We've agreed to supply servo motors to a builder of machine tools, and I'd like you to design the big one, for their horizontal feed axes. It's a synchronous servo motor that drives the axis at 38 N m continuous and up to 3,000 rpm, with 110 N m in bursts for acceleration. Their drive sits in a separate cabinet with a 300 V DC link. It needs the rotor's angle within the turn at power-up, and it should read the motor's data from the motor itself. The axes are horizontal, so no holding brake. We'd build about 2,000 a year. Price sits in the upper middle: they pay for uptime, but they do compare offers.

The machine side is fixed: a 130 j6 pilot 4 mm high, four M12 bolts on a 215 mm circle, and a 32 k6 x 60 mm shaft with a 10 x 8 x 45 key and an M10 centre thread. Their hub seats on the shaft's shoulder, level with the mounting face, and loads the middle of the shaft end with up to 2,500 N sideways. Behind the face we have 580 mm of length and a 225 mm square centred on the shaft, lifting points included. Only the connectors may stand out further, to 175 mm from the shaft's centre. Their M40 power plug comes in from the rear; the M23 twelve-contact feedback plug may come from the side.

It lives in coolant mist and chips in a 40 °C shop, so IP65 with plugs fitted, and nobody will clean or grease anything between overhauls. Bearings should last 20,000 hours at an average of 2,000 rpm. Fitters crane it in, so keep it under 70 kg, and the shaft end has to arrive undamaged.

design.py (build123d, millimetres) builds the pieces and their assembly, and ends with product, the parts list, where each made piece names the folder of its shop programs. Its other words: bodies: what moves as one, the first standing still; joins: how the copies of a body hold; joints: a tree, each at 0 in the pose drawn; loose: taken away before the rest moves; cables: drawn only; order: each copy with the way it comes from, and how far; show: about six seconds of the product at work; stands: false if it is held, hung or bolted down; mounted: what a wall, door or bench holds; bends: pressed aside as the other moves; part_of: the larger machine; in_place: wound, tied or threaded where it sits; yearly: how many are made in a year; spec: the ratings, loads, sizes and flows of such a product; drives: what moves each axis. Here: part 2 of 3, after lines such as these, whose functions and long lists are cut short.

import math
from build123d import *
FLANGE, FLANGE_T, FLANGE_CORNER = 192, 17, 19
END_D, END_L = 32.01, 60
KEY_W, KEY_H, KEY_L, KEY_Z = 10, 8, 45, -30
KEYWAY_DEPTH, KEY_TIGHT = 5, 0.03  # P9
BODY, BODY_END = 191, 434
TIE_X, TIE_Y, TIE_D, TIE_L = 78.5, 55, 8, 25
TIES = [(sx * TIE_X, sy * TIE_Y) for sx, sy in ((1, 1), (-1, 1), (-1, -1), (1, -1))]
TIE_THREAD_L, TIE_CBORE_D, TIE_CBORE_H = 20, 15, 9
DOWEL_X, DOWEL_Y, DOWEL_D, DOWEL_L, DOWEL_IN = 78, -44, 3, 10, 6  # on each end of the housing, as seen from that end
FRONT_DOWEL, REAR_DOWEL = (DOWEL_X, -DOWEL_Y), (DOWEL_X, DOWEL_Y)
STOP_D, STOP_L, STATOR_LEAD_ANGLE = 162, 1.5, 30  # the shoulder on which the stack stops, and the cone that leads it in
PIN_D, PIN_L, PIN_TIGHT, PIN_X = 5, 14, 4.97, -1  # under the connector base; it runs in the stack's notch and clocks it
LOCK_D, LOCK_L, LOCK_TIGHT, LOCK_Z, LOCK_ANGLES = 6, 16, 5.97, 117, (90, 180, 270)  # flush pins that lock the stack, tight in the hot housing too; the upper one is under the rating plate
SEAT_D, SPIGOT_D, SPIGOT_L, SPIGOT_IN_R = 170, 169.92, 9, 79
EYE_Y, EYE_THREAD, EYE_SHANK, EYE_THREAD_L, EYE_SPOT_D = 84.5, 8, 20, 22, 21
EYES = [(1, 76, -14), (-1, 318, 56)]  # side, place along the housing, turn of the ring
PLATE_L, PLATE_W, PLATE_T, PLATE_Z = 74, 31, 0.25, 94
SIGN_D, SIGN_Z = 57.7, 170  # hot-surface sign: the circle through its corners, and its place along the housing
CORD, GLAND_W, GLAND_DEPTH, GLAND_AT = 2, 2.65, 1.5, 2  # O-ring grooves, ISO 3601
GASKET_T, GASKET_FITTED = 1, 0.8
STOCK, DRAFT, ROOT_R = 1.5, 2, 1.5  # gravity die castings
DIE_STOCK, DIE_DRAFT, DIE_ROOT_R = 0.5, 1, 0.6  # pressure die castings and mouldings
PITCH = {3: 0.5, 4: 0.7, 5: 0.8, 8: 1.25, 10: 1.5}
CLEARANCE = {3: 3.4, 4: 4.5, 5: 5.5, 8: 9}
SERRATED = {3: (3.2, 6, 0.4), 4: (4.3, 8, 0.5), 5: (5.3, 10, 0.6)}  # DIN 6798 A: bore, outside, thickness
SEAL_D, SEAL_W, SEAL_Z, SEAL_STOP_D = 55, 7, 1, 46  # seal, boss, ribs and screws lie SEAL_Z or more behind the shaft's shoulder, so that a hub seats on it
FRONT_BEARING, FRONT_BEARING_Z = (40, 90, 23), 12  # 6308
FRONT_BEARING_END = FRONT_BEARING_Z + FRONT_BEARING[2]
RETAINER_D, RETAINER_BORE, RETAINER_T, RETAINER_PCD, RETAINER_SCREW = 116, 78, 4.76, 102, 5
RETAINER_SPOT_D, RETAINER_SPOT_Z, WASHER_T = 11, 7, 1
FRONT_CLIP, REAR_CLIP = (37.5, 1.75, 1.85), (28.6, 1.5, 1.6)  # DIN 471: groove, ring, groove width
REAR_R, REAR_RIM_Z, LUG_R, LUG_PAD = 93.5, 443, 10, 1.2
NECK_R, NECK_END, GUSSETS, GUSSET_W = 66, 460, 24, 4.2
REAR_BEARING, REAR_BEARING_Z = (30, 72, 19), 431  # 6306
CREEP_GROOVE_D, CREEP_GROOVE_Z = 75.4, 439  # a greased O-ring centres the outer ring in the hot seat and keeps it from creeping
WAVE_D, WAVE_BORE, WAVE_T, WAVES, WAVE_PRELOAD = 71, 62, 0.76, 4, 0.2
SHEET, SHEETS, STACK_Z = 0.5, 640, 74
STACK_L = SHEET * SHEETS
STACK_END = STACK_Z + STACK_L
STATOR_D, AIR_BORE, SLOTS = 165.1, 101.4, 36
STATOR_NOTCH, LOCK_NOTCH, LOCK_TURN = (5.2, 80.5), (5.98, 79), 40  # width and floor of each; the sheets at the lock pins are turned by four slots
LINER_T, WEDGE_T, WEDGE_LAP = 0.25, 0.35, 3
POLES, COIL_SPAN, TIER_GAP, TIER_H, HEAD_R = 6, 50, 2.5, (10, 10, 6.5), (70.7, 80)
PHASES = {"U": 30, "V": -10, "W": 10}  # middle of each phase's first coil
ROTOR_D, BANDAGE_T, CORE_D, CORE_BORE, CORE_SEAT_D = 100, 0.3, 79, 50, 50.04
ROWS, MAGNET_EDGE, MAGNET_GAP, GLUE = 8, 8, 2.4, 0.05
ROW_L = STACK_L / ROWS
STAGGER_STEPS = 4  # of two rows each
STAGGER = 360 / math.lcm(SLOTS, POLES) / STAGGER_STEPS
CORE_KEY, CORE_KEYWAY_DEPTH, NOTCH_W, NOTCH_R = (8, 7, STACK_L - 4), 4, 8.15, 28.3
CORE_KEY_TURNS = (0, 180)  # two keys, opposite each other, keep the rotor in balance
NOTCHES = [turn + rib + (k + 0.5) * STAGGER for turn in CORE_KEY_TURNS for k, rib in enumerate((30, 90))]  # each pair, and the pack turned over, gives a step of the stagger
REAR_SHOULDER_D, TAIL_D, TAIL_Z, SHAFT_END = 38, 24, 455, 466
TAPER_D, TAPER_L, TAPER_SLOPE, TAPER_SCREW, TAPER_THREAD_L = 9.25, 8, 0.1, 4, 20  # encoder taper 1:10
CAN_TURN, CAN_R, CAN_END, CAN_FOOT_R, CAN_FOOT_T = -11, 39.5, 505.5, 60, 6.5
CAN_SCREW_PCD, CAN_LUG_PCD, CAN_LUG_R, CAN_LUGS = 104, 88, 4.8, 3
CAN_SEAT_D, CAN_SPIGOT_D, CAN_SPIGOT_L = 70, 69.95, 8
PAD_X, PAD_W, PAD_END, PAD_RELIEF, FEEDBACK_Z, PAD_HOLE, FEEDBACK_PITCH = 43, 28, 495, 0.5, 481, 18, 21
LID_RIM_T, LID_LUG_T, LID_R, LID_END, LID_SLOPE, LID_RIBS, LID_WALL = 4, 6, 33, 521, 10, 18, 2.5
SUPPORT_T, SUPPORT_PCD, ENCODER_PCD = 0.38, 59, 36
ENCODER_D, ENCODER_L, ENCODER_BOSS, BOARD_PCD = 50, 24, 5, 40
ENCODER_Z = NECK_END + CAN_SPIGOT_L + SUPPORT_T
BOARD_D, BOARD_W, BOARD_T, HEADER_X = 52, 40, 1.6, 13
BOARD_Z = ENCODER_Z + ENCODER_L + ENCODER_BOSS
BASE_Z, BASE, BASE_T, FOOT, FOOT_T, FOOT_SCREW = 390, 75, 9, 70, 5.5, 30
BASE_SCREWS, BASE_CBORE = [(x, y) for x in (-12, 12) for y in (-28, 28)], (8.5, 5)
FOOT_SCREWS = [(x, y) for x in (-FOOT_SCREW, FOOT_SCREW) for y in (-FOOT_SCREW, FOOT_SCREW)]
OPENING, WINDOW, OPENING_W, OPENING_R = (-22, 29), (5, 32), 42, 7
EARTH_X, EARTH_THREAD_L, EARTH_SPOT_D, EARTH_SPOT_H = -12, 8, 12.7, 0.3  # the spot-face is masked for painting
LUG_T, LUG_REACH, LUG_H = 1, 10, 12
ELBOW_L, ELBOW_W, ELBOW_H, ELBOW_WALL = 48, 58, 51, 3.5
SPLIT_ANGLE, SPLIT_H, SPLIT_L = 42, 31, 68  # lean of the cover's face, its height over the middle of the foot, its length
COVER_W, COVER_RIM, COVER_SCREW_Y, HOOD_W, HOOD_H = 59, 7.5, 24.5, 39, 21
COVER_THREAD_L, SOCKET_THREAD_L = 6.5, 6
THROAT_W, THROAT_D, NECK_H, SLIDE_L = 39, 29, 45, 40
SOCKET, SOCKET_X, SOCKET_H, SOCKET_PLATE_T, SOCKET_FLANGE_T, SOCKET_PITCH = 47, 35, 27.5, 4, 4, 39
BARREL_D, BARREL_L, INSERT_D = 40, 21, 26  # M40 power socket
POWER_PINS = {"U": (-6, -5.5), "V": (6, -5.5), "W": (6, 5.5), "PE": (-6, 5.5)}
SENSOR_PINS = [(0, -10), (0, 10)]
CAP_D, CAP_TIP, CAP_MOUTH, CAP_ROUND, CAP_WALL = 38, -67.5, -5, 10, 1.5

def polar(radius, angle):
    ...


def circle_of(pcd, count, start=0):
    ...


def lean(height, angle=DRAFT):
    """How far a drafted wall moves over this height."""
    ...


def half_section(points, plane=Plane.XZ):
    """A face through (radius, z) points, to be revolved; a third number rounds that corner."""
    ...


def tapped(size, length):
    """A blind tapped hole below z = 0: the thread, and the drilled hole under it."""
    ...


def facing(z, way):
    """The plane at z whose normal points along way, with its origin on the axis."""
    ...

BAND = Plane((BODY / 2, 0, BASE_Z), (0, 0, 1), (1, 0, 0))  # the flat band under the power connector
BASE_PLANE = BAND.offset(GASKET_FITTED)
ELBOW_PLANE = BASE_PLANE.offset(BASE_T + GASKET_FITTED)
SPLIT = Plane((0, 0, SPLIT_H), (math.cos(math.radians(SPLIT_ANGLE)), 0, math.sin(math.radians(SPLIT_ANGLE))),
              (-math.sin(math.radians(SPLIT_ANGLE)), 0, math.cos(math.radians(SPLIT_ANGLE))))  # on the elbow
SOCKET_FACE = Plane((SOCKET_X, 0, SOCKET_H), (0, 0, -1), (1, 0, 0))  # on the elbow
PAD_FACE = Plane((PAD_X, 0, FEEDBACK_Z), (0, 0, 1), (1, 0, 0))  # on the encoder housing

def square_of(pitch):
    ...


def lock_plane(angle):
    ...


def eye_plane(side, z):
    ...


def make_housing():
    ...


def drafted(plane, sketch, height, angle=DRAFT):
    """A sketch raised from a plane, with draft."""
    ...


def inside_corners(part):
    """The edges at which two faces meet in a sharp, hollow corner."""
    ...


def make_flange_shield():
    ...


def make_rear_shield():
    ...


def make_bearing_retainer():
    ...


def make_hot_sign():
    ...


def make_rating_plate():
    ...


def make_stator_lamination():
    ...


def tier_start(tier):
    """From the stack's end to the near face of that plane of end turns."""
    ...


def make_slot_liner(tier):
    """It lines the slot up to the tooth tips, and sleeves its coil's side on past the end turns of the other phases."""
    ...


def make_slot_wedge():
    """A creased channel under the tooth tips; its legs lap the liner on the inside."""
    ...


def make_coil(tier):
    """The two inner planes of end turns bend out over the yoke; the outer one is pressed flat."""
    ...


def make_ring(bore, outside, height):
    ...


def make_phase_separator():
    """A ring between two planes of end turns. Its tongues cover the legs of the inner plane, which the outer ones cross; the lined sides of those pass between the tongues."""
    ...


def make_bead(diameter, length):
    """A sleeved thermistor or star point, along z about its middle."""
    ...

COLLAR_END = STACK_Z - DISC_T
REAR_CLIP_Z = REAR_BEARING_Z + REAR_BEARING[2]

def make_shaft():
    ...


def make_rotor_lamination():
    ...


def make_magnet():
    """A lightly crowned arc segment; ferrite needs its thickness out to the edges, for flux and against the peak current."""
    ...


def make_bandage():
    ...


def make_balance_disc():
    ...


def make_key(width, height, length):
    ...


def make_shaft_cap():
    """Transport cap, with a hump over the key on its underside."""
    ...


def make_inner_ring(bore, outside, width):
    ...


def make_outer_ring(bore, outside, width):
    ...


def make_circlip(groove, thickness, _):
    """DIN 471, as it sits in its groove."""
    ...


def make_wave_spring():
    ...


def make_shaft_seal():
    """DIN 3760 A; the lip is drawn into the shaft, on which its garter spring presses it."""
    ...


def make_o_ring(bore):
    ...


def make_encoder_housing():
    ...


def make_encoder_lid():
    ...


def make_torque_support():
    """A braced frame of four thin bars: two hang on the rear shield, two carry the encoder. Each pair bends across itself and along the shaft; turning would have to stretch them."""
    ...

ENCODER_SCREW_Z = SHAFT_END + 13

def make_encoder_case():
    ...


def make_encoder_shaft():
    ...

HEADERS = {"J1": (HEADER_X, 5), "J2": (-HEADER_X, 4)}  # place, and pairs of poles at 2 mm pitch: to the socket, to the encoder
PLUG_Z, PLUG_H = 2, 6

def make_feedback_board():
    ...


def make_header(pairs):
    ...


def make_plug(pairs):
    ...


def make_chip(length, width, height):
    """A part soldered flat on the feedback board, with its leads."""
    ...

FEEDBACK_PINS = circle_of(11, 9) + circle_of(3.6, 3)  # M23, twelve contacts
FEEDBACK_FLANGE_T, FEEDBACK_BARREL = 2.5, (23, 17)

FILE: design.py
def make_feedback_socket():
    d, length = FEEDBACK_BARREL
    with BuildPart() as socket:
        with BuildSketch():
            RectangleRounded(PAD_W - 1, PAD_W - 1, 3)
            with Locations(*square_of(FEEDBACK_PITCH)):
                Circle(CLEARANCE[3] / 2, mode=Mode.SUBTRACT)
        extrude(amount=FEEDBACK_FLANGE_T)
        revolve(half_section([(0, -5), (PAD_HOLE / 2 - 0.1, -5), (PAD_HOLE / 2 - 0.1, 1), (10.5, 1), (10.5, 6.5), (d / 2, 7), (d / 2, length - 0.5), (d / 2 - 0.5, length), (0, length)]), Axis.Z)
        with Locations((0, 0, length)):
            Hole(9.5, 10)
        with Locations(*[(x, y, 5) for x, y in FEEDBACK_PINS]):
            Cylinder(0.5, 22)
    return socket.part


def make_dust_cap(bore, outside, length, edge, flutes=0):
    """A push-on cap, its mouth at z = 0."""
    with BuildPart() as cap:
        revolve(half_section([(bore / 2 + 0.5, 0), (outside / 2, 0), (outside / 2 - 0.3, length, edge), (0, length), (0, length - 2), (bore / 2 - 2, length - 2), (bore / 2, length - 4), (bore / 2, 0.5)]), Axis.Z)
        if flutes:
            with Locations((0, 0, length)):
                with PolarLocations(outside / 2 + 0.6, flutes):
                    Hole(1.6, length / 2)
    return cap.part


def make_flange_gasket(size, corner, hole, pitch):
    """The square gasket under a socket's flange."""
    with BuildPart() as gasket:
        with BuildSketch():
            RectangleRounded(size, size, corner)
            Circle(hole / 2, mode=Mode.SUBTRACT)
            with Locations(*square_of(pitch)):
                Circle(1.6, mode=Mode.SUBTRACT)
        extrude(amount=GASKET_T)
    return gasket.part


# ================================================================ Power connector
def opening():
    with BuildSketch() as face:
        with Locations((sum(OPENING) / 2, 0)):
            RectangleRounded(OPENING[1] - OPENING[0], OPENING_W, OPENING_R)
    return face.sketch


GROMMET_T, GROMMET_W = 0.8, 11.5


def make_window_grommet():
    """Keeps the leads off the edges of the housing's window."""
    with BuildPart() as grommet:
        with BuildSketch(Plane.XY.offset(-0.2)):
            for inset, mode in ((0, Mode.ADD), (GROMMET_T, Mode.SUBTRACT)):
                RectangleRounded(WINDOW[1] - WINDOW[0] - 2 * inset, OPENING_W - 2 * inset, OPENING_R - inset, mode=mode)
        extrude(amount=-GROMMET_W)
    return grommet.part


def make_connector_base():
    with BuildPart() as base:
        Box(BASE, BASE, BASE_T, align=(Align.CENTER, Align.CENTER, Align.MIN))
        extrude(opening(), BASE_T, mode=Mode.SUBTRACT)
        with Locations(*[(x, y, BASE_T) for x, y in BASE_SCREWS]):
            CounterBoreHole(CLEARANCE[4] / 2, BASE_CBORE[0] / 2, BASE_CBORE[1])
        with Locations(*FOOT_SCREWS):
            Hole(2)
    return base.part


def make_base_gasket():
    with BuildPart() as gasket:
        with BuildSketch():
            RectangleRounded(FOOT + 1, FOOT + 1, 5)
            with Locations(*BASE_SCREWS, *FOOT_SCREWS):
                Circle(2.1, mode=Mode.SUBTRACT)
        extrude(amount=GASKET_T)
        extrude(opening(), GASKET_T, mode=Mode.SUBTRACT)
    return gasket.part


def elbow_room():
    """The space that the core leaves: the body, with a rib for each cover screw, and the neck."""
    floor = Plane.XY.offset(-DIE_STOCK)
    with BuildSketch() as body:
        RectangleRounded(ELBOW_L - 2 * ELBOW_WALL + 2, ELBOW_W - 2 * ELBOW_WALL, 4)
    with BuildSketch() as ribs:
        with Locations((2.5, COVER_SCREW_Y + 2.7), (2.5, -COVER_SCREW_Y - 2.7)):
            RectangleRounded(9.5, 11, 2)
    with BuildSketch() as neck:
        with Locations((SOCKET_X - SOCKET_PLATE_T, 0)):
            RectangleRounded(20, THROAT_W - 4, 4, align=(Align.MAX, Align.CENTER))
    with BuildPart() as room:
        add(drafted(floor, body.sketch, ELBOW_H + 5, 1.5))
        add(drafted(floor, ribs.sketch, ELBOW_H + 5, -1.5), mode=Mode.SUBTRACT)
        add(drafted(floor, neck.sketch, NECK_H - 2.5 + DIE_STOCK, 1.5))
    return room.part


def throat():
    """The bore to the socket, which a slide forms."""
    with BuildSketch() as mouth:
        Circle(THROAT_D / 2 + lean(SLIDE_L, 3))
    return drafted(SOCKET_FACE.offset(SLIDE_L).reverse(), mouth.sketch, SLIDE_L + SOCKET_PLATE_T + 2, 3)


def elbow_blank():
    """The outside of the casting. The die parts under the foot."""
    plate, stock = SOCKET_X - SOCKET_PLATE_T, DIE_STOCK + lean(ELBOW_H, DIE_DRAFT)
    with BuildPart() as blank:
        with BuildSketch(Plane.XY.offset(FOOT_T)):
            RectangleRounded(ELBOW_L + 1, ELBOW_W, 2.5)
        extrude(amount=ELBOW_H - FOOT_T, taper=DIE_DRAFT)
        split(bisect_by=SPLIT.offset(DIE_STOCK), keep=Keep.BOTTOM)
        with BuildSketch(Plane.XY.offset(-DIE_STOCK)):
            with Locations((stock / 2 + 0.2, 0)):
                RectangleRounded(FOOT + stock + 0.4, FOOT, 5)
        extrude(amount=FOOT_T + DIE_STOCK, taper=DRAFT)
        with BuildSketch(Plane.XY.offset(FOOT_T)):
            with Locations((plate, 0)):
                RectangleRounded(SOCKET_PLATE_T + stock, SOCKET + 1.5, 1.5, align=(Align.MIN, Align.CENTER))
        extrude(amount=ELBOW_H - FOOT_T, taper=DIE_DRAFT)
        for width, height in ((THROAT_W + 1.5, NECK_H), (SOCKET - 2, 12)):  # the neck, and a ledge that takes the socket's lower screws
            with BuildSketch(Plane.XY.offset(FOOT_T)):
                with Locations((ELBOW_L / 2 - 2, 0)):
                    Rectangle(plate - ELBOW_L / 2 + 4, width, align=(Align.MIN, Align.CENTER))
            extrude(amount=height - FOOT_T, taper=DIE_DRAFT)
    return blank.part


def elbow_casting():
    with BuildPart() as casting:
        add(elbow_blank())
        add(elbow_room(), mode=Mode.SUBTRACT)
        add(throat(), mode=Mode.SUBTRACT)
    return casting.part


def make_elbow():
    with BuildPart() as elbow:
        add(elbow_casting())
        # The three gasket faces are milled
        split(bisect_by=Plane.XY, keep=Keep.TOP)
        split(bisect_by=SOCKET_FACE, keep=Keep.BOTTOM)
        with Locations(SPLIT):
            Box(SPLIT_L, 80, 3, align=(Align.CENTER, Align.CENTER, Align.MIN), mode=Mode.SUBTRACT)
            with Locations((0, COVER_SCREW_Y), (0, -COVER_SCREW_Y)):
                add(tapped(3, COVER_THREAD_L), mode=Mode.SUBTRACT)
        with Locations(*[(x, y, FOOT_T) for x, y in FOOT_SCREWS]):
            Hole(CLEARANCE[4] / 2, FOOT_T + 1)
        with Locations(SOCKET_FACE):
            with Locations(*square_of(SOCKET_PITCH)):
                add(tapped(3, SOCKET_THREAD_L), mode=Mode.SUBTRACT)
    return elbow.part


COVER_L = 62


def cover_opening(wall):
    """The outline inside the cover's rim, with a boss for each screw."""
    with BuildSketch() as face:
        RectangleRounded(COVER_L - 2 * wall - 3, COVER_W - 2 * wall - 1, 3)
        with Locations((0, COVER_SCREW_Y + 2), (0, -COVER_SCREW_Y - 2)):
            SlotCenterToCenter(4, 10, rotation=90, mode=Mode.SUBTRACT)
    return face.sketch


def hood(wall):
    """The cover's roof: two slopes that continue the elbow's front and top, and a flat between them."""
    front, top = math.radians(90 - SPLIT_ANGLE - 6), math.radians(SPLIT_ANGLE)
    a, b, height = -COVER_L / 2 + wall / math.sin(front), COVER_L / 2 - wall / math.sin(top), HOOD_H - wall
    return half_section([(a, -DIE_STOCK), (b, -DIE_STOCK), (b - height / math.tan(top), height, 3), (a + height / math.tan(front), height, 3)])


def elbow_cover_casting():
    """Built on its gasket face, where the die parts."""
    with BuildPart() as room:
        extrude(Plane.XY.offset(-DIE_STOCK) * cover_opening(ELBOW_WALL), COVER_RIM - ELBOW_WALL + DIE_STOCK, taper=4)
        with BuildSketch(Plane.XY.offset(-DIE_STOCK)):
            Rectangle(COVER_L + 10, HOOD_W - 2 * ELBOW_WALL + 2)
        extrude(amount=HOOD_H, taper=DRAFT + 3)
        extrude(hood(ELBOW_WALL), COVER_W, both=True, mode=Mode.INTERSECT)
    with BuildPart() as casting:
        with BuildSketch(Plane.XY.offset(-DIE_STOCK)):
            Rectangle(COVER_L + 10, COVER_W)
        extrude(amount=COVER_RIM + DIE_STOCK, taper=DRAFT)
        with BuildSketch(Plane.XY.offset(COVER_RIM)):
            Rectangle(COVER_L + 10, HOOD_W)
        extrude(amount=HOOD_H, taper=DRAFT + 3)
        extrude(hood(0), COVER_W, both=True, mode=Mode.INTERSECT)
        add(room.part, mode=Mode.SUBTRACT)
        fillet(inside_corners(casting.part), DIE_ROOT_R)
    return casting.part


def make_elbow_cover():
    with BuildPart() as cover:
        add(elbow_cover_casting())
        split(bisect_by=Plane.XY, keep=Keep.TOP)
        with Locations((0, COVER_SCREW_Y), (0, -COVER_SCREW_Y)):
            Hole(CLEARANCE[3] / 2)
    return cover.part


def make_cover_gasket():
    with BuildPart() as gasket:
        with BuildSketch():
            RectangleRounded(COVER_L, ELBOW_W - 1, 2)
            with Locations((0, COVER_SCREW_Y), (0, -COVER_SCREW_Y)):
                Circle(1.6, mode=Mode.SUBTRACT)
        extrude(amount=GASKET_T)
        extrude(cover_opening(ELBOW_WALL + 1), GASKET_T, mode=Mode.SUBTRACT)
    return gasket.part


# Each contact lies in a chamber of its own, 7 deep behind its crimp and 13 deep round its pin: over 14 mm of creepage to the shell and to its neighbours
SHELL_Z, INSERT_Z, CRIMP_Z, SHOULDER_Z = -4, (-10, 23), -3, 8
PIN_TIP, EARTH_TIP = 19.5, 22  # the earth pin makes first and breaks last
POWER_CONTACT, SENSOR_CONTACT = (6, 3.6), (3, 1.6)  # barrel, pin
EARTH_SPRING = (3, 7, 0.4, 0.15)  # width, length, strip, and how far it is drawn into the shell
EARTH_SPRING_R = math.hypot(*POWER_PINS["PE"]) + POWER_CONTACT[0] / 2
EARTH_SPRING_AT = Rot(Z=math.degrees(math.atan2(*POWER_PINS["PE"][::-1]))) * Pos(EARTH_SPRING_R, 0, (CRIMP_Z + SHOULDER_Z) / 2)


def make_power_socket():
    top, r = SOCKET_FLANGE_T + BARREL_L, BARREL_D / 2
    with BuildPart() as socket:
        with BuildSketch():
            RectangleRounded(SOCKET, SOCKET, 3)
            with Locations(*square_of(SOCKET_PITCH)):
                Circle(CLEARANCE[3] / 2, mode=Mode.SUBTRACT)
        extrude(amount=SOCKET_FLANGE_T)
        revolve(half_section([(0, SHELL_Z), (THROAT_D / 2 - 0.4, SHELL_Z), (THROAT_D / 2 - 0.4, 1), (r, 1), (r, top - 1), (r - 1, top), (0, top)]), Axis.Z)
        revolve(half_section([(0, SHELL_Z), (INSERT_D / 2, SHELL_Z), (INSERT_D / 2, SHOULDER_Z), (r - 3, SHOULDER_Z), (r - 3, top), (0, top)]), Axis.Z, mode=Mode.SUBTRACT)
        with Locations((r - 3, 0, SHOULDER_Z + 3)):  # key for the plug
            Box(3, 3, top - SHOULDER_Z - 5, align=(Align.CENTER, Align.CENTER, Align.MIN))
    return socket.part


def make_contact_insert():
    r, (back, front) = INSERT_D / 2 + 0.02, INSERT_Z
    with BuildPart() as insert:
        revolve(half_section([(0, back), (r - 0.3, back), (r, SHELL_Z), (r, SHOULDER_Z), (r + 1, SHOULDER_Z), (r + 1, front), (0, front)]), Axis.Z)
        for spots, (barrel, pin) in ((POWER_PINS.values(), POWER_CONTACT), (SENSOR_PINS, SENSOR_CONTACT)):
            with Locations(*spots):
                with Locations(facing(back, -1)):
                    Hole(barrel / 2 - 0.02, SHOULDER_Z - back)
                with Locations((0, 0, front)):
                    CounterBoreHole(pin / 2 + 0.05, barrel / 2 + 0.5, front - SHOULDER_Z - 2)
        with Locations(EARTH_SPRING_AT):
            Box(5, EARTH_SPRING[0] + 0.2, EARTH_SPRING[1] + 0.4, mode=Mode.SUBTRACT)
    return insert.part


def make_contact(barrel, pin, tip=PIN_TIP):
    with BuildPart() as contact:
        revolve(half_section([(0, CRIMP_Z), (barrel / 2, CRIMP_Z), (barrel / 2, SHOULDER_Z), (pin / 2, SHOULDER_Z), (pin / 2, tip, pin / 2.5), (0, tip)]), Axis.Z)
    return contact.part


def make_earth_spring():
    """A bowed strip in the insert, its feet on the earth contact and its crown on the bare bore of the shell."""
    width, length, strip, bite = EARTH_SPRING
    crown = INSERT_D / 2 + bite - EARTH_SPRING_R
    with BuildPart() as spring:
        with BuildSketch(Plane.XZ):
            with BuildLine():
                outer = ThreePointArc((strip, -length / 2), (crown, 0), (strip, length / 2))
                inner = ThreePointArc((0, 0.3 - length / 2), (crown - strip, 0), (0, length / 2 - 0.3))
                Line(outer @ 0, inner @ 0)
                Line(outer @ 1, inner @ 1)
            make_face()
        extrude(amount=width / 2, both=True)
    return spring.part


def make_earth_lug():
    with BuildPart() as lug:
        with BuildSketch():
            Circle(5)
            with Locations((0, LUG_REACH / 2)):
                Rectangle(6, LUG_REACH)
            Circle(2.65, mode=Mode.SUBTRACT)
        extrude(amount=LUG_T)
        with Locations((0, LUG_REACH)):
            Cylinder(3, LUG_H, align=(Align.CENTER, Align.CENTER, Align.MIN))
    return lug.part


# ================================================================ Fasteners
def make_eye_bolt():
    """The eye and collar of DIN 580 M8, on a long shank."""
    with BuildPart() as eye:
        revolve(half_section([(0, -EYE_SHANK), (3.3, -EYE_SHANK), (4, 0.7 - EYE_SHANK), (4, 0), (10, 0), (10, 4), (8.5, 6), (0, 7)]), Axis.Z)
        with Locations((0, 0, 18)):
            Torus(14, 4, rotation=(90, 0, 0))
    return eye.part


CAP_HEADS = {3: (5.5, 2.5), 4: (7, 3), 5: (8.5, 4), 8: (13, 6)}  # ISO 4762: head, key


def make_screw(size, length):
    head, key = CAP_HEADS[size]
    r, tip = size / 2, 0.1 * size
    with BuildPart() as screw:
        revolve(half_section([(0, -length), (r - tip, -length), (r, tip - length), (r, 0), (head / 2, 0), (head / 2, size - tip), (head / 2 - tip, size), (0, size)]), Axis.Z)
        with BuildSketch(Plane.XY.offset(size)):
            RegularPolygon(key / 2, 6, major_radius=False)
        extrude(amount=-0.55 * size, mode=Mode.SUBTRACT)
    return screw.part


def make_dowel(diameter, length):
    with BuildPart() as dowel:
        Cylinder(diameter / 2, length, align=(Align.CENTER, Align.CENTER, Align.MIN))
        chamfer(dowel.edges().filter_by(GeomType.CIRCLE), 0.4)
    return dowel.part


# ================================================================ Places
AXIS_H = FLANGE / 2
MOTOR = Plane((0, 0, AXIS_H), (-1, 0, 0), (0, 1, 0)).location
CAN = MOTOR * Rot(Z=CAN_TURN + 180)  # half round on its screws, so that the feedback socket faces away from the power plug
ON_BAND, ON_BASE, ELBOW = (MOTOR * plane.location for plane in (BAND, BASE_PLANE, ELBOW_PLANE))
COVER = ELBOW * SPLIT.offset(GASKET_FITTED).location
POWER = ELBOW * SOCKET_FACE.offset(GASKET_FITTED).location
FEEDBACK = CAN * PAD_FACE.offset(GASKET_FITTED).location
ON_BOARD = CAN * Pos(Z=BOARD_Z + BOARD_T)
FLIP = Rot(X=180)
SQUEEZED = Pos(Z=-(GASKET_T + GASKET_FITTED) / 2)  # a gasket under a face, sunk equally into both sides
GLAND_MIDDLE = GLAND_AT + GLAND_W / 2
SLOT_ANGLES = [(k + 0.5) * 360 / SLOTS for k in range(SLOTS)]
PHASE_SLOTS = {phase: [(middle + k * 360 / POLES + side * COIL_SPAN / 2) % 360 for k in range(POLES) for side in (-1, 1)] for phase, middle in PHASES.items()}
ON_EARTH = ON_BAND * Pos(EARTH_X, 0, -EARTH_SPOT_H)
OUTER_TIER = STACK_END + tier_start(2)
STAR_D, STAR_ANGLE, THERMISTOR_D, THERMISTOR_ANGLE = 8, -64, 4, 26
STAR_AT = (HEAD_R[0] - 0.5 + STAR_D / 2, OUTER_TIER + STAR_D / 2)
THERMISTOR_AT = (HEAD_R[0] - 0.5 + THERMISTOR_D / 2, OUTER_TIER + TIER_H[2] / 2)


def on_head(at, angle):
    """Lying along the outer plane of end turns."""
    return MOTOR * Rot(Z=angle) * Pos(at[0], 0, at[1]) * Rot(X=90)


def row_turn(row):
    return Rot(Z=(row * STAGGER_STEPS // ROWS - (STAGGER_STEPS - 1) / 2) * STAGGER)


def in_stack(sheet):
    """A stator sheet; those level with the lock pins are turned, so that their notches make closed pockets."""
    z = STACK_Z + sheet * SHEET
    return MOTOR * Pos(Z=z) * Rot(Z=-LOCK_TURN if abs(z + SHEET / 2 - LOCK_Z) < LOCK_D / 2 else 0)


def on_key(sheet):
    """A rotor sheet with its step's pair of notches on the keys; the rear half of the rows is turned over."""
    step, z = sheet * STAGGER_STEPS // SHEETS - STAGGER_STEPS // 2, STACK_Z + sheet * SHEET
    if step < 0:
        return MOTOR * Pos(Z=z) * Rot(Z=-90 - NOTCHES[-1 - step])
    return MOTOR * Pos(Z=z + SHEET) * Rot(Z=NOTCHES[step] - 90) * FLIP


def underneath(radius, z, turn=0):
    """A key's place, below the axis or turned from there."""
    return MOTOR * Rot(Z=turn) * Plane((0, -radius, z), (0, 0, 1), (0, -1, 0)).location


if __name__ == "__main__":
    stator_sheet, rotor_sheet, wedge, magnet, rotor_key = make_stator_lamination(), make_rotor_lamination(), make_slot_wedge(), make_magnet(), make_key(*CORE_KEY)
    coils = {phase: make_coil(tier) for tier, phase in enumerate(PHASES)}
    lining = {phase: Pos(Z=STACK_Z - tier_start(tier)) * make_slot_liner(tier) for tier, phase in enumerate(PHASES)}
    separator, disc, eye, dowel, gasket = make_phase_separator(), make_balance_disc(), make_eye_bolt(), make_dowel(DOWEL_D, DOWEL_L), make_base_gasket()
    # The rings of the spigots are drawn as they sit, stretched by 2.5 and 3 per cent onto their grooves' floors
    shield_ring, can_ring, washer = make_o_ring(SEAT_D - 2 * GLAND_DEPTH), make_o_ring(CAN_SEAT_D - 2 * GLAND_DEPTH), make_ring(5.2, 9, WASHER_T)
    lock_pin, power_contact, sensor_contact = make_dowel(LOCK_D, LOCK_L), make_contact(*POWER_CONTACT), make_contact(*SENSOR_CONTACT)
    serrated3, serrated4, (lock3, lock4, lock5) = make_ring(*SERRATED[3]), make_ring(*SERRATED[4]), (thickness for *_, thickness in SERRATED.values())
    m8, m5, m4x12, m4x14 = (make_screw(*size) for size in ((TIE_D, TIE_L), (5, 35), (4, 12), (4, 14)))
    m3x6, m3x8, m3x10, m3x12, m3x14 = (make_screw(3, length) for length in (6, 8, 10, 12, 14))
    assembly = Compound(children=[
        MOTOR * make_housing(),  # Housing-1
        MOTOR * make_flange_shield(),  # Flange shield-1
        MOTOR * make_rear_shield(),  # Rear shield-1
        *[MOTOR * Pos(x, y, TIE_CBORE_H) * FLIP * m8 for x, y in TIES],  # Shield screw
        *[MOTOR * Pos(x, y, REAR_RIM_Z) * m8 for x, y in TIES],  # Shield screw
        *[MOTOR * Pos(*at) * dowel for at in ((*FRONT_DOWEL, FLANGE_T + DOWEL_IN - DOWEL_L), (*REAR_DOWEL, BODY_END - DOWEL_IN))],  # Dowel
        *[MOTOR * Pos(Z=z) * shield_ring for z in (FLANGE_T + GLAND_MIDDLE, BODY_END - GLAND_MIDDLE)],  # Shield O-ring
        *[MOTOR * eye_plane(side, z).location * Rot(Z=turn) * eye for side, z, turn in EYES],  # Eye bolt
        MOTOR * Plane((0, BODY / 2, PLATE_Z), (0, 0, 1), (0, 1, 0)).location * make_rating_plate(),  # Rating plate-1
        MOTOR * Plane((0, BODY / 2, SIGN_Z), (0, 0, 1), (0, 1, 0)).location * make_hot_sign(),  # Hot surface sign-1
        *[in_stack(k) * stator_sheet for k in range(SHEETS)],  # Stator lamination
        ON_BAND * Pos(PIN_X, 0, (STOP_D - BODY) / 2) * make_dowel(PIN_D, PIN_L),  # Stator pin-1
        *[MOTOR * lock_plane(angle).location * Pos(Z=-LOCK_L) * lock_pin for angle in LOCK_ANGLES],  # Lock pin
        *[MOTOR * Rot(Z=a) * lining["U"] for a in PHASE_SLOTS["U"]],  # Slot liner U
        *[MOTOR * Rot(Z=a) * lining["V"] for a in PHASE_SLOTS["V"]],  # Slot liner V
        *[MOTOR * Rot(Z=a) * lining["W"] for a in PHASE_SLOTS["W"]],  # Slot liner W
        *[MOTOR * Rot(Z=a) * Pos(Z=STACK_Z - TIER_GAP) * wedge for angles in PHASE_SLOTS.values() for a in angles],  # Slot wedge
        *[MOTOR * Rot(Z=PHASES["U"] + k * 360 / POLES) * Pos(Z=STACK_Z) * coils["U"] for k in range(POLES)],  # Coil U
        *[MOTOR * Rot(Z=PHASES["V"] + k * 360 / POLES) * Pos(Z=STACK_Z) * coils["V"] for k in range(POLES)],  # Coil V
        *[MOTOR * Rot(Z=PHASES["W"] + k * 360 / POLES) * Pos(Z=STACK_Z) * coils["W"] for k in range(POLES)],  # Coil W
        *[MOTOR * Rot(Z=PHASES[covered] + 180 / POLES) * Pos(Z=z) * separator for t, covered in ((1, "U"), (2, "V")) for z in (STACK_Z - tier_start(t), STACK_END + tier_start(t) - LINER_T)],  # Phase separator
        on_head(STAR_AT, STAR_ANGLE) * make_bead(STAR_D, 14),  # Star point-1
        on_head(THERMISTOR_AT, THERMISTOR_ANGLE) * make_bead(THERMISTOR_D, 10),  # Thermistor-1
        MOTOR * make_shaft(),  # Shaft-1
        underneath(END_D / 2 - KEYWAY_DEPTH, KEY_Z) * make_key(KEY_W, KEY_H, KEY_L),  # Key-1
        *[underneath(CORE_SEAT_D / 2 - CORE_KEYWAY_DEPTH, STACK_Z + STACK_L / 2, turn) * rotor_key for turn in CORE_KEY_TURNS],  # Rotor key
        MOTOR * make_shaft_cap(),  # Shaft cap-1
        *[on_key(k) * rotor_sheet for k in range(SHEETS)],  # Rotor lamination
        *[MOTOR * row_turn(row) * Rot(Z=k * 360 / POLES) * Pos(Z=STACK_Z + row * ROW_L + GLUE) * magnet for row in range(ROWS) for k in range(POLES)],  # Magnet
        MOTOR * Pos(Z=STACK_Z) * make_bandage(),  # Bandage-1
        MOTOR * Pos(Z=STACK_Z) * FLIP * disc,  # Balance disc-1
        MOTOR * Pos(Z=STACK_END) * disc,  # Balance disc-2
        MOTOR * Pos(Z=FRONT_BEARING_Z) * make_inner_ring(*FRONT_BEARING),  # Front bearing inner-1
        MOTOR * Pos(Z=FRONT_BEARING_Z) * make_outer_ring(*FRONT_BEARING),  # Front bearing outer-1
        MOTOR * Pos(Z=FRONT_BEARING_Z - FRONT_CLIP[1]) * make_circlip(*FRONT_CLIP),  # Front circlip-1
        MOTOR * Pos(Z=FRONT_BEARING_END) * make_bearing_retainer(),  # Bearing retainer-1
        *[MOTOR * Pos(x, y, RETAINER_SPOT_Z - WASHER_T) * washer for x, y in circle_of(RETAINER_PCD, 4, 45)],  # Sealing washer
        *[MOTOR * Pos(x, y, RETAINER_SPOT_Z - WASHER_T) * FLIP * m5 for x, y in circle_of(RETAINER_PCD, 4, 45)],  # Retainer screw
        MOTOR * Pos(Z=SEAL_Z) * make_shaft_seal(),  # Shaft seal-1
        MOTOR * Pos(Z=REAR_BEARING_Z) * make_inner_ring(*REAR_BEARING),  # Rear bearing inner-1
        MOTOR * Pos(Z=REAR_BEARING_Z) * make_outer_ring(*REAR_BEARING),  # Rear bearing outer-1
        MOTOR * Pos(Z=REAR_CLIP_Z) * make_circlip(*REAR_CLIP),  # Rear circlip-1
        MOTOR * Pos(Z=REAR_CLIP_Z - WAVE_PRELOAD) * make_wave_spring(),  # Wave spring-1
        MOTOR * Pos(Z=CREEP_GROOVE_Z) * make_o_ring(REAR_BEARING[1]),  # Bearing O-ring-1
        CAN * make_encoder_case(),  # Encoder case-1
        CAN * make_encoder_shaft(),  # Encoder shaft-1
        CAN * Pos(Z=ENCODER_SCREW_Z) * make_screw(TAPER_SCREW, 30),  # Encoder screw-1
        CAN * Pos(Z=ENCODER_Z - SUPPORT_T) * make_torque_support(),  # Torque support-1
        *[CAN * Pos(x, y, ENCODER_Z - SUPPORT_T) * FLIP * m3x6 for x, y in circle_of(ENCODER_PCD, 2)],  # Screw M3x6
        *[CAN * Pos(x, y, ENCODER_Z) * m3x6 for x, y in circle_of(SUPPORT_PCD, 2, 90)],  # Screw M3x6
        CAN * Pos(Z=BOARD_Z) * make_feedback_board(),  # Feedback board-1
        *[ON_BOARD * Pos(x, y) * m3x6 for x, y in circle_of(BOARD_PCD, 2, 90)],  # Screw M3x6
        ON_BOARD * make_chip(6, 4.9, 1.75),  # Data memory-1
        ON_BOARD * Pos(Y=9) * make_chip(7, 6.5, 1.8),  # Voltage regulator-1
        ON_BOARD * Pos(Y=-8) * make_chip(5.2, 2.6, 2.3),  # Supply diode-1
        ON_BOARD * Pos(X=HEADERS["J1"][0]) * make_header(HEADERS["J1"][1]),  # Socket header-1
        ON_BOARD * Pos(HEADERS["J1"][0], 0, PLUG_Z) * make_plug(HEADERS["J1"][1]),  # Socket plug-1
        ON_BOARD * Pos(X=HEADERS["J2"][0]) * make_header(HEADERS["J2"][1]),  # Encoder header-1
        ON_BOARD * Pos(HEADERS["J2"][0], 0, PLUG_Z) * make_plug(HEADERS["J2"][1]),  # Encoder plug-1
        CAN * make_encoder_housing(),  # Encoder housing-1

        *[CAN * Pos(x, y, NECK_END + CAN_FOOT_T) * m4x14 for x, y in circle_of(CAN_SCREW_PCD, 4, 45)],  # Screw M4x14
        *[CAN * Pos(Z=z) * can_ring for z in (NECK_END + GLAND_MIDDLE, CAN_END - GLAND_MIDDLE)],  # Encoder O-ring
        CAN * make_encoder_lid(),  # Encoder lid-1
        *[CAN * Pos(x, y, CAN_END + LID_LUG_T) * m3x12 for x, y in circle_of(CAN_LUG_PCD, CAN_LUGS, 60)],  # Screw M3x12
        FEEDBACK * SQUEEZED * make_flange_gasket(PAD_W - 1, 3, PAD_HOLE, FEEDBACK_PITCH),  # Feedback gasket-1
        FEEDBACK * make_feedback_socket(),  # Feedback socket-1
        *[FEEDBACK * Pos(x, y, FEEDBACK_FLANGE_T) * m3x8 for x, y in square_of(FEEDBACK_PITCH)],  # Screw M3x8
        FEEDBACK * Pos(Z=6.5) * make_dust_cap(FEEDBACK_BARREL[0] - 0.04, 26.5, 15, 5, 12),  # Feedback cap-1
        ON_BAND * Pos(X=sum(WINDOW) / 2) * make_window_grommet(),  # Window grommet-1
        ON_BASE * SQUEEZED * gasket,  # Base gasket-1
        ON_BASE * make_connector_base(),  # Connector base-1
        *[ON_BASE * Pos(x, y, BASE_T - BASE_CBORE[1]) * serrated4 for x, y in BASE_SCREWS],  # Serrated washer M4
        *[ON_BASE * Pos(x, y, BASE_T - BASE_CBORE[1] + lock4) * m4x12 for x, y in BASE_SCREWS],  # Screw M4x12
        ON_EARTH * make_earth_lug(),  # Earth lug-1
        ON_EARTH * Pos(Z=LUG_T) * make_ring(*SERRATED[5]),  # Lock washer-1
        ON_EARTH * Pos(Z=LUG_T + lock5) * make_screw(5, 8),  # Earth screw-1
        ELBOW * SQUEEZED * gasket,  # Base gasket-2
        ELBOW * make_elbow(),  # Elbow-1
        *[ELBOW * Pos(x, y, FOOT_T) * serrated4 for x, y in FOOT_SCREWS],  # Serrated washer M4
        *[ELBOW * Pos(x, y, FOOT_T + lock4) * m4x14 for x, y in FOOT_SCREWS],  # Elbow screw
        COVER * SQUEEZED * make_cover_gasket(),  # Cover gasket-1
        COVER * make_elbow_cover(),  # Elbow cover-1
        *[COVER * Pos(0, y, COVER_RIM) * serrated3 for y in (-COVER_SCREW_Y, COVER_SCREW_Y)],  # Serrated washer M3
        *[COVER * Pos(0, y, COVER_RIM + lock3) * m3x14 for y in (-COVER_SCREW_Y, COVER_SCREW_Y)],  # Cover screw
        POWER * SQUEEZED * make_flange_gasket(SOCKET, 3, THROAT_D, SOCKET_PITCH),  # Power gasket-1
        POWER * make_power_socket(),  # Power socket-1
        POWER * make_contact_insert(),  # Contact insert-1
        *[POWER * Pos(*POWER_PINS[phase]) * power_contact for phase in PHASES],  # Power contact
        POWER * Pos(*POWER_PINS["PE"]) * make_contact(*POWER_CONTACT, EARTH_TIP),  # Earth contact-1
        POWER * EARTH_SPRING_AT * make_earth_spring(),  # Earth spring-1
        *[POWER * Pos(x, y) * sensor_contact for x, y in SENSOR_PINS],  # Sensor contact
        *[POWER * Pos(x, y, SOCKET_FLANGE_T) * serrated3 for x, y in square_of(SOCKET_PITCH)],  # Serrated washer M3
        *[POWER * Pos(x, y, SOCKET_FLANGE_T + lock3) * m3x10 for x, y in square_of(SOCKET_PITCH)],  # Screw M3x10
        POWER * Pos(Z=SOCKET_FLANGE_T + 0.5) * make_dust_cap(BARREL_D - 0.04, 46, 24, 4),  # Power cap-1
    ])


# ================================================================ Product
FRONT, REAR, UP, DOWN, SIDE = [0, -1, 0], [0, 1, 0], [0, 0, 1], [0, 0, -1], [-1, 0, 0]


def point(place, *xyz):
    return [round(v, 3) for v in (place * Pos(*xyz)).position]


def way(place, *xyz):
    return [round(v, 4) for v in ((place * Pos(*xyz)).position - place.position).normalized()]


def copies(piece, last, first=1):
    return [f"{piece}-{k}" for k in range(first, last + 1)]


def put(names, side, travel):
    return {"put": [names] if isinstance(names, str) else names, "from": side, "travel": travel}


def wound(name):
    return {"put": [name], "in_place": "wound"}


def made(folder, material, finish, **more):
    return {"folder": folder, "material": material, "finish": finish, **more}


def bought(name, material, finish, **more):
    return {"bought": name, "material": material, "finish": finish, **more}


def screw(size, finish="blackened steel"):
    return {"bought": f"ISO4762 {size}", "finish": finish}


def tapped_holes(size, spots, z, length):
    return [{"male": False, "d": size, "pitch": PITCH[size], "from": [x, y, z], "to": [x, y, z + length]} for x, y in spots]


def wire(d, finish, place, *stations):
    """A lead through (x, y, z, direction) stations in the coordinates of a place."""
    return {"d": d, "finish": finish, "through": [["frame", point(place, *s[:3]), way(place, *s[3])] for s in stations]}


def around(radius, angle, z, out=0.0, ahead=1.0, back=0.0):
    """A station on the winding head; its direction is given outward, round the head and toward the rear."""
    (rx, ry), (tx, ty) = polar(out, angle), polar(ahead, angle + 90)
    return (*polar(radius, angle), z, (rx + tx, ry + ty, back))


def in_elbow(station):
    """A station of the motor, in the elbow's coordinates."""
    place = ELBOW.inverse() * MOTOR
    return (*point(place, *station[:3]), way(place, *station[3]))


def crimp(pin):
    """The stations at which a lead enters its chamber in the power socket and meets its contact, in the elbow's coordinates."""
    return [(*point(ELBOW.inverse() * POWER, *pin, z), (1, 0, 0)) for z in (INSERT_Z[0], CRIMP_Z)]


def bow(x, y, z, radius, start, end):
    """Stations at every 45 degrees of an arc about (x, z) in the elbow."""
    sense = 1 if end > start else -1
    return [(x + u, y, z + v, (-sense * v, 0, sense * u)) for u, v in (polar(radius, a) for a in range(start, end + sense, 45 * sense))]


def service_loop(x, y, pin, radius):
    """A half turn through the front of the elbow, which ends level with its contact."""
    return [*bow(x, y, SOCKET_H - pin[0] - radius, radius, 270, 90), *crimp(pin)]


BLACK, GREY = "#26282b paint", "#5d6b7a paint"
TIER_Z = [STACK_END + tier_start(tier) + height / 2 for tier, height in enumerate(TIER_H)]
LINK_R = [sum(HEAD_R) / 2, sum(HEAD_R) / 2, HEAD_R[0] - 8]
BREAKS = {"U": 0, "V": -40, "W": -20}  # the gap between each phase's first coil and its last
STAR_END, STAR_Z = STAR_ANGLE + 5.3, STAR_AT[1]
PLUG_TOP = BOARD_Z + BOARD_T + PLUG_Z + PLUG_H
BEND_R, HEAD_X = 14, [z - BASE_Z for z in TIER_Z]  # of the 4.5 mm leads; each phase's end turns, along the elbow
LOW_BEND, HIGH_BEND = (SOCKET_H - POWER_PINS[phase][0] - 3 * BEND_R for phase in "VU")
SIGNAL_COLOURS = ["red", "blue", "white", "brown", "green", "black", "grey", "orange", "yellow", "purple"]

# Supplies, all from the drive controller in its cabinet, which also fuses them, stops the motor and removes its torque:
#   power, 300 V DC link, 50 A continuous and 140 A peak: power socket U, V, W - 6 mm2 leads for 180 C - six coils in series - star point
#   earth: power socket PE - 6 mm2 lead - lug on the housing's bare spot-face; PE - earth spring - socket shell and cable screen;
#     shell, cover, elbow, base and housing are bonded across their gaskets by dry screws on serrated washers
#   temperature input, 5 V, 1 mA: two small contacts of the power socket - thermistor on the rear winding head
#   feedback, 8 V, 0.15 A: feedback socket - ten wires - board J1 (diode, 5 V regulator, data memory) - board J2 - eight wires - encoder
# Neighbouring coils of a phase are wound in opposite senses, and W is connected in reverse. The leads are sleeved and laced to the winding head.
# They reach 40 mm and more out of the open elbow, where their contacts are crimped on; the slack then lies in a loop under the cover.
# Six coils of six turns give 0.97 N m/A cold and 0.81 with the ferrite at 100 C: 38 N m at 47 A, and 110 N m at 140 A, where the magnets see 250 kA/m and bear 380.
# At 3000 rpm, 38 N m take 185 V between the lines, of 212 V; the peak torque is given up to 2500 rpm.
# In air of 40 C, 38 N m at standstill lose 500 W through stack, ribs and flange: housing 99 C, winding 116 C.
# At 3000 rpm iron, bearings and seal add 150 W: 32 N m then run as warm, and 38 N m take 50 A, with the housing at 124 C and the winding at 147 C.
leads = [
    wire(4.5, "black rubber", ELBOW, in_elbow(around(HEAD_R[1], 9, TIER_Z[0], 1, -0.15)), *bow(HEAD_X[0] - BEND_R, -12.5, HIGH_BEND, BEND_R, 0, 45),
         *service_loop(HEAD_X[0] - BEND_R, -12.5, POWER_PINS["U"], BEND_R)),
    wire(4.5, "brown rubber", ELBOW, in_elbow(around(HEAD_R[1], 4, TIER_Z[1], 1, -0.07)), *bow(HEAD_X[1] - BEND_R, POWER_PINS["V"][1], LOW_BEND, BEND_R, 0, 45),
         *service_loop(HEAD_X[1] - BEND_R, POWER_PINS["V"][1], POWER_PINS["V"], BEND_R)),
    wire(4.5, "grey rubber", ELBOW, in_elbow(around(HEAD_R[0] - 0.5, -4.5, TIER_Z[2], 1, 0.08)), (29.2, POWER_PINS["W"][1], -24.5, (-0.2, 0, 1)),
         *service_loop(10, POWER_PINS["W"][1], POWER_PINS["W"], BEND_R)),
    wire(4.5, "green rubber", ELBOW, (*point(ELBOW.inverse() * ON_EARTH, 0, LUG_REACH, LUG_H), (0, 0, 1)), *bow(EARTH_X + BEND_R, LUG_REACH, 24, BEND_R, 180, 90), *crimp(POWER_PINS["PE"])),
    wire(3.5, "white rubber", MOTOR, around(HEAD_R[1], -9, TIER_Z[0], 0.3, -1), around(83, -24, TIER_Z[0] + 5, 0, -1, 0.6), around(83, -39, STAR_Z - 1.5, 0, -1, 0.5), around(77, STAR_END, STAR_Z + 1, -0.2, -1)),
    wire(3.5, "white rubber", MOTOR, around(HEAD_R[1], -45, TIER_Z[1], 0.9, -1, 0.8), around(82.4, -51.8, OUTER_TIER + 0.8, -0.2, -1, 0.45), around(76, STAR_END, STAR_Z - 1, -1.3, -1, -0.1)),
    wire(3.5, "white rubber", MOTOR, around(HEAD_R[0] - 0.5, -30, TIER_Z[2], 0.3, -1), around(73, -44, STAR_Z + 1.5, 0, -1), around(73.3, STAR_END, STAR_Z + 1.5, 0, -1)),
    *[wire(3.5, "white rubber", MOTOR, around(LINK_R[tier], gap - 1.6, TIER_Z[tier]), around(LINK_R[tier], gap + 1.6, TIER_Z[tier]))
      for tier, phase in enumerate(PHASES) for gap in range(BREAKS[phase] + 60, BREAKS[phase] + 360, 60)],
    *[wire(1.2, "red rubber", ELBOW, in_elbow(around(THERMISTOR_AT[0], THERMISTOR_ANGLE - 3.9, TIER_Z[2] + side, 0, -1)), in_elbow(around(THERMISTOR_AT[0] + 0.5, 6 - side, TIER_Z[2] + side, 0, -1)),
           (29.5, side, -26, (-0.2, 0, 1)), *service_loop(10, side, pin, BEND_R + 3))
      for pin, side in zip(SENSOR_PINS, (-1, 1))],
    *[wire(1, f"{colour} rubber", CAN, (PAD_X + GASKET_FITTED - 6, -y, FEEDBACK_Z + x, (-1, 0, 0)), (28.5, -y, 493, (-0.1, 0, 1)), (26.5 - 1.5 * (k % 2), k - k % 2 - 4, PLUG_TOP, (-0.1, 0, 1)),
           (19.5, k - k % 2 - 4, PLUG_TOP + 6.5 - 1.7 * (k % 2), (-1, 0, 0)), (HEADER_X + 2 * (k % 2) - 1, k - k % 2 - 4, PLUG_TOP, (0, 0, -1)))
      for k, (colour, (x, y)) in enumerate(zip(SIGNAL_COLOURS, sorted(FEEDBACK_PINS[:10], key=lambda pin: -pin[1])))],
    *[wire(1, f"{colour} rubber", CAN, (x, y, ENCODER_Z + ENCODER_L, (0, 0, 1)), (x, y, PLUG_TOP, (0, 0, 1)), ((x + to) / 2, y, PLUG_TOP + (to - x) / 2, (1, 0, 0)), (to, y, PLUG_TOP, (0, 0, -1)))
      for colour, (x, to, y) in zip(SIGNAL_COLOURS, [(-22.3 - row, row - HEADER_X, y) for y in (-3, -1, 1, 3) for row in (-1, 1)])],
]

stator_sheets, rotor_sheets, magnets = copies("Stator lamination", SHEETS), copies("Rotor lamination", SHEETS), copies("Magnet", ROWS * POLES)
rotor_keys = copies("Rotor key", len(CORE_KEY_TURNS))
rotor_packs = [rotor_sheets[row * SHEETS // ROWS:(row + 1) * SHEETS // ROWS] for row in range(ROWS)]
liners, wedges = [name for phase in PHASES for name in copies(f"Slot liner {phase}", 2 * POLES)], copies("Slot wedge", SLOTS)
contacts = ["Power contact-2", "Power contact-3", *copies("Sensor contact", len(SENSOR_PINS)), "Power contact-1", "Earth contact-1"]  # from the housing outward
chips = ["Data memory-1", "Voltage regulator-1", "Supply diode-1"]
OUT_OF_PAD, OUT_OF_COVER = way(FEEDBACK, 0, 0, 1), way(COVER, 0, 0, 1)
FRONT_BEARING_NAME, REAR_BEARING_NAME = (f"ball bearing {size}, FKM seals, polyurea-ester grease for 160 C" for size in ("6308-2RS C3, 40 x 90 x 23", "6306-2RS C3, 30 x 72 x 19"))
ENCODER_NAME = "optical single-turn absolute encoder 50 mm, 1024 sin/cos, taper shaft, 7-12 V 1 W, 115 C"
COIL_NAME = "enamelled copper wire 0.95 mm class H, 13 in hand, wound to a coil of 6 turns"

product = {
    "name": "Synchronous servo motor, frame 112, 38 N m",
    "yearly": 2000,
    "pieces": {
        "Housing": made("housing", "aluminium 6063-T6", BLACK),
        "Flange shield": made("flange_shield", "aluminium A356", BLACK),
        "Rear shield": made("rear_shield", "aluminium A356", BLACK),
        "Bearing retainer": made("bearing_retainer", "mild steel S235", "zinc steel"),
        "Rating plate": made("rating_plate", "PET", "#d6d6cf plastic"),
        "Hot surface sign": bought("warning label ISO 7010 W017, hot surface, 50 mm, polyester for 150 C", "PET", "#f5c400 plastic"),
        "Stator lamination": made("stator_lamination", "electrical steel M400-50A", "steel"),
        "Phase separator": bought("phase separator, aramid-polyester laminate 0.25 mm, class H, die cut to drawing", "PET", "#efe6c8 plastic"),
        "Shaft": made("shaft", "steel C45", "steel"),
        "Rotor lamination": made("rotor_lamination", "electrical steel M400-50A", "steel"),
        "Balance disc": made("balance_disc", "aluminium 6061-T6", "aluminium"),
        "Shaft cap": made("shaft_cap", "LDPE", "#ee2a24 plastic", flexible=True),
        "Torque support": made("torque_support", "stainless spring steel 301", "stainless steel"),
        "Feedback board": made("feedback_board", "FR4", "green"),
        "Encoder housing": made("encoder_housing", "aluminium A356", BLACK),
        "Encoder lid": made("encoder_lid", "aluminium A380", GREY),
        "Connector base": made("connector_base", "aluminium 6061-T6", BLACK),
        "Elbow": made("elbow", "aluminium A380", BLACK),
        "Elbow cover": made("elbow_cover", "aluminium A380", BLACK),
        "Base gasket": made("base_gasket", "rubber FKM", "black rubber"),
        "Cover gasket": made("cover_gasket", "rubber FKM", "black rubber"),
        "Power gasket": bought("flange gasket for M40 socket, FKM", "rubber FKM", "black rubber"),
        "Feedback gasket": bought("flange gasket for M23 socket, FKM", "rubber FKM", "black rubber"),
        **{f"Slot liner {phase}": bought(f"creased slot liner strip, aramid-polyester laminate 0.25 mm, class H, {STACK_L + 2 * tier_start(tier):g} long", "PET", "#efe6c8 plastic", flexible=True)
           for tier, phase in enumerate(PHASES)},
        "Slot wedge": bought("creased slot closure strip, aramid-polyester laminate 0.35 mm, class H", "PET", "#7a4a22 plastic", flexible=True),
        **{f"Coil {phase}": bought(COIL_NAME, "copper", "copper", grams=grams) for phase, grams in zip(PHASES, (400, 425, 410))},
        "Bandage": bought("glass-epoxy banding tape, wound and cured", "glass fibre", "#b9b26a plastic", grams=57),
        "Window grommet": bought("silicone edge protection strip 11.5 x 0.8 mm", "silicone", "red rubber"),
        "Star point": bought("closed glass-silicone sleeve 7 x 0.5 mm, class H, over the 39 brazed wire ends", "copper", "white plastic", grams=4),
        "Thermistor": bought("NTC thermistor 10 k in glass sleeving, 155 C", "glass fibre", "red plastic", grams=1),
        "Magnet": bought("sintered La-Co ferrite magnet, Br 0.41 T, HcJ 400 kA/m, crowned arc segment 45 x 40 x 10", "ferrite", "#3a3a3c plastic", grams=80),
        "Key": bought("parallel key DIN 6885 A 10 x 8 x 45", "steel C45", "steel"),
        "Rotor key": bought("key steel DIN 6880 8 x 7, 316 long", "steel C45", "steel"),
        "Front bearing inner": bought(FRONT_BEARING_NAME, "bearing steel 100Cr6", "steel", grams=190),
        "Front bearing outer": bought(FRONT_BEARING_NAME, "bearing steel 100Cr6", "steel", grams=440),
        "Rear bearing inner": bought(REAR_BEARING_NAME, "bearing steel 100Cr6", "steel", grams=105),
        "Rear bearing outer": bought(REAR_BEARING_NAME, "bearing steel 100Cr6", "steel", grams=245),
        "Front circlip": bought("circlip DIN 471 40 x 1.75", "spring steel", "blackened steel", flexible=True),
        "Rear circlip": bought("circlip DIN 471 30 x 1.5", "spring steel", "blackened steel", flexible=True),
        "Wave spring": bought("wave spring washer 71 x 62 x 0.76, 4 waves, free height 4.3, 220 N at 3", "spring steel", "blackened steel", flexible=True),
        "Shaft seal": bought("radial shaft seal DIN 3760 A 40 x 55 x 7 FKM", "rubber FKM", "brown rubber"),
        "Shield O-ring": {"bought": "ORING 163x2", "material": "rubber FKM"},
        "Encoder O-ring": {"bought": "ORING 65x2", "material": "rubber FKM"},
        "Bearing O-ring": {"bought": "ORING 72x2", "material": "rubber FKM"},
        "Encoder case": bought(ENCODER_NAME, "aluminium", "aluminium", grams=110,
                               threads=tapped_holes(3, circle_of(ENCODER_PCD, 2), ENCODER_Z, 7) + tapped_holes(3, circle_of(BOARD_PCD, 2, 90), BOARD_Z, -7)),
        "Encoder shaft": bought(ENCODER_NAME, "stainless steel 303", "steel", grams=30),
        "Socket header": bought("Harwin Datamate L-Tek latching header, 2 x 5 poles, gold, 125 C", "PPS-GF40", "black plastic", grams=0.8),
        "Socket plug": bought("Harwin Datamate L-Tek crimp plug, 2 x 5 poles, gold, 125 C", "PPS-GF40", "black plastic", grams=0.7),
        "Encoder header": bought("Harwin Datamate L-Tek latching header, 2 x 4 poles, gold, 125 C", "PPS-GF40", "black plastic", grams=0.7),
        "Encoder plug": bought("Harwin Datamate L-Tek crimp plug, 2 x 4 poles, gold, 125 C", "PPS-GF40", "black plastic", grams=0.6),
        "Data memory": bought("serial EEPROM 16 kbit, SO-8, 125 C", "FR4", "black plastic", grams=0.1),
        "Voltage regulator": bought("5 V linear regulator, SOT-223, 125 C", "FR4", "black plastic", grams=0.1),
        "Supply diode": bought("Schottky diode 1 A, SMA, 125 C", "FR4", "black plastic", grams=0.1),
        "Feedback socket": bought("M23 signal socket, 12 contacts, square flange, 125 C", "zinc", BLACK, grams=40),
        "Feedback cap": bought("dust cap for M23 socket", "LDPE", "#3c434b plastic"),
        "Power socket": bought("M40 power socket shell, square flange, 630 V 70 A", "zinc", BLACK, grams=100),
        "Contact insert": bought("contact insert for M40 power socket, 4 + 2 poles", "PBT-GF30 V0", "orange plastic"),
        "Power contact": bought("crimp pin contact 3.6 mm, 70 A", "brass", "silver"),
        "Earth contact": bought("leading crimp pin contact 3.6 mm, 70 A, for protective earth", "brass", "silver"),
        "Earth spring": bought("earthing spring for M40 power socket", "phosphor bronze", "silver", flexible=True),
        "Sensor contact": bought("crimp pin contact 1.6 mm", "brass", "gold"),
        "Power cap": bought("dust cap for M40 socket", "LDPE", "#26282b plastic"),
        "Earth lug": bought("ring cable lug M5, 6 mm2, angled", "copper", "tin"),
        "Eye bolt": bought("lifting eye bolt M8 with long shank, 20 mm, 140 kg", "steel", "#3d4046 paint", threads=[{"male": True, "d": 8, "pitch": 1.25, "from": [0, 0, 0], "to": [0, 0, -EYE_SHANK]}]),
        "Sealing washer": bought("sealing washer DIN 7603 A 5 x 9 x 1", "copper", "copper"),
        "Lock washer": bought("serrated lock washer DIN 6798 A 5.3", "spring steel", "zinc steel"),
        **{f"Serrated washer M{size}": bought(f"serrated lock washer DIN 6798 A {SERRATED[size][0]}", "spring steel", "zinc steel") for size in (3, 4)},
        "Dowel": {"bought": "ISO2338 3x10"},
        "Stator pin": {"bought": "ISO2338 5x14"},
        "Lock pin": {"bought": "ISO2338 6x16"},
        # Screws on serrated washers carry the earth and go in dry; the others are set with medium thread locker. The O-rings are greased
        "Shield screw": screw("M8x25"),
        "Retainer screw": screw("M5x35"),
        "Encoder screw": screw("M4x30"),
        "Earth screw": screw("M5x8", "zinc steel"),
        "Elbow screw": screw("M4x14", "zinc steel"),
        "Cover screw": screw("M3x14", "zinc steel"),
        "Screw M4x12": screw("M4x12", "zinc steel"),
        **{f"Screw {size}": screw(size) for size in ("M3x6", "M3x8", "M3x10", "M3x12", "M4x14")},
    },
    "bodies": {
        "frame": ["Housing-1"],
        "rotor": ["Shaft-1", "Key-1", *rotor_keys, *rotor_sheets, *magnets, "Bandage-1", *copies("Balance disc", 2), "Front bearing inner-1", "Rear bearing inner-1",
                  "Front circlip-1", "Rear circlip-1", "Encoder shaft-1", "Encoder screw-1"],
        "cap": ["Shaft cap-1"],
    },
    "joins": [
        # The sheets are baked to packs by their bonding varnish
        *[[a, b, "glue"] for pack in [stator_sheets, *rotor_packs] for a, b in zip(pack, pack[1:])],
        *[[pin, "Housing-1", "press"] for pin in ["Stator pin-1", *copies("Lock pin", len(LOCK_ANGLES))]],
        [stator_sheets[0], "Housing-1", "press"], [stator_sheets[-1], "Housing-1", "press"],
        *[[sheet, "Shaft-1", "press"] for pack in rotor_packs for sheet in (pack[0], pack[-1])],
        # The winding is laced, and impregnating resin bonds it to all that it touches
        *[[liner, stator_sheets[0], "glue"] for liner in liners], *[[wedge, liner, "glue"] for wedge, liner in zip(wedges, liners)],
        *[[f"Coil {phase}-{k + 1}", f"Slot liner {phase}-{2 * k + 1}", "glue"] for phase in PHASES for k in range(POLES)],
        *[[ring, "Coil V-1", "glue"] for ring in copies("Phase separator", 4)],
        ["Star point-1", "Coil W-6", "glue"], ["Thermistor-1", "Coil W-1", "glue"],
        *[[piece, "Shaft-1", "press"] for piece in [*copies("Balance disc", 2), "Key-1", *rotor_keys, "Front bearing inner-1", "Rear bearing inner-1"]],
        *[[name, rotor_packs[k // POLES][SHEETS // ROWS // 2], "glue"] for k, name in enumerate(magnets)],
        ["Bandage-1", "Magnet-1", "glue"],
        ["Shaft seal-1", "Flange shield-1", "press"],
        *[[dowel, "Housing-1", "press"] for dowel in copies("Dowel", 2)],
        ["Rating plate-1", "Housing-1", "glue"], ["Hot surface sign-1", "Housing-1", "glue"], ["Window grommet-1", "Housing-1", "glue"],
        ["Socket header-1", "Feedback board-1", "solder"], ["Encoder header-1", "Feedback board-1", "solder"],
        *[[chip, "Feedback board-1", "solder"] for chip in chips],
        ["Socket plug-1", "Socket header-1", "press"], ["Encoder plug-1", "Encoder header-1", "press"],
        ["Contact insert-1", "Power socket-1", "press"], *[[contact, "Contact insert-1", "press"] for contact in contacts],
        ["Power cap-1", "Power socket-1", "press"], ["Feedback cap-1", "Feedback socket-1", "press"],
    ],
    "joints": [
        {"name": "shaft", "type": "hinge", "on": "frame", "moves": "rotor", "at": [0, FRONT_BEARING_Z, AXIS_H], "axis": FRONT},
        {"name": "cap", "type": "slide", "on": "rotor", "moves": "cap", "at": [0, CAP_MOUTH, AXIS_H], "axis": FRONT, "range": [0, 90], "loose": True},
    ],
    "bends": [["Shaft cap-1", "Shaft-1"]],
    "drives": [{"joint": "shaft", "by": ["Coil U-1", "Magnet-1"], "rated": 38, "peak": 110, "speed": 18000, "brake": False}],
    "cables": leads,
    "order": [
        {"group": "stator", "steps": [
            *[put(sheet, REAR, 5) for sheet in stator_sheets],
            {"put": liners, "in_place": "threaded"},
            *[wound(coil) for coil in copies("Coil U", POLES)], put("Phase separator-1", FRONT, 20), put("Phase separator-2", REAR, 20),
            *[wound(coil) for coil in copies("Coil V", POLES)], put("Phase separator-3", FRONT, 20), put("Phase separator-4", REAR, 20),
            *[wound(coil) for coil in copies("Coil W", POLES)],
            {"put": wedges, "in_place": "threaded"},
            put(["Star point-1", "Thermistor-1"], REAR, 15)]},
        {"group": "rotor", "steps": [
            {"put": ["Shaft-1"]}, put("Balance disc-1", REAR, SHAFT_END - COLLAR_END + 5), put("Rotor key-1", DOWN, 30), put("Rotor key-2", UP, 30),
            *[step for row, pack in enumerate(rotor_packs) for step in (
                {"group": f"rotor pack {row + 1}", "steps": [put(sheet, REAR, 5) for sheet in pack]}, put(f"@rotor pack {row + 1}", REAR, SHAFT_END - STACK_Z - row * ROW_L + 5))],
            put("Balance disc-2", REAR, 80),
            *[put(name, way(MOTOR * row_turn(k // POLES), *polar(1, k * 360 / POLES), 0), 15) for k, name in enumerate(magnets)],
            wound("Bandage-1"),
            put("Bearing retainer-1", FRONT, 105), put(["Front bearing inner-1", "Front bearing outer-1"], FRONT, 100), put("Front circlip-1", FRONT, 75),
            put(["Rear bearing inner-1", "Rear bearing outer-1"], REAR, 40), put("Rear circlip-1", REAR, 20),
            put("Flange shield-1", FRONT, 100), put("Shield O-ring-1", REAR, 450),
            put(copies("Sealing washer", 4), FRONT, 15), put(copies("Retainer screw", 4), FRONT, 50)]},
        {"put": ["Housing-1"]}, put("Stator pin-1", SIDE, 20),
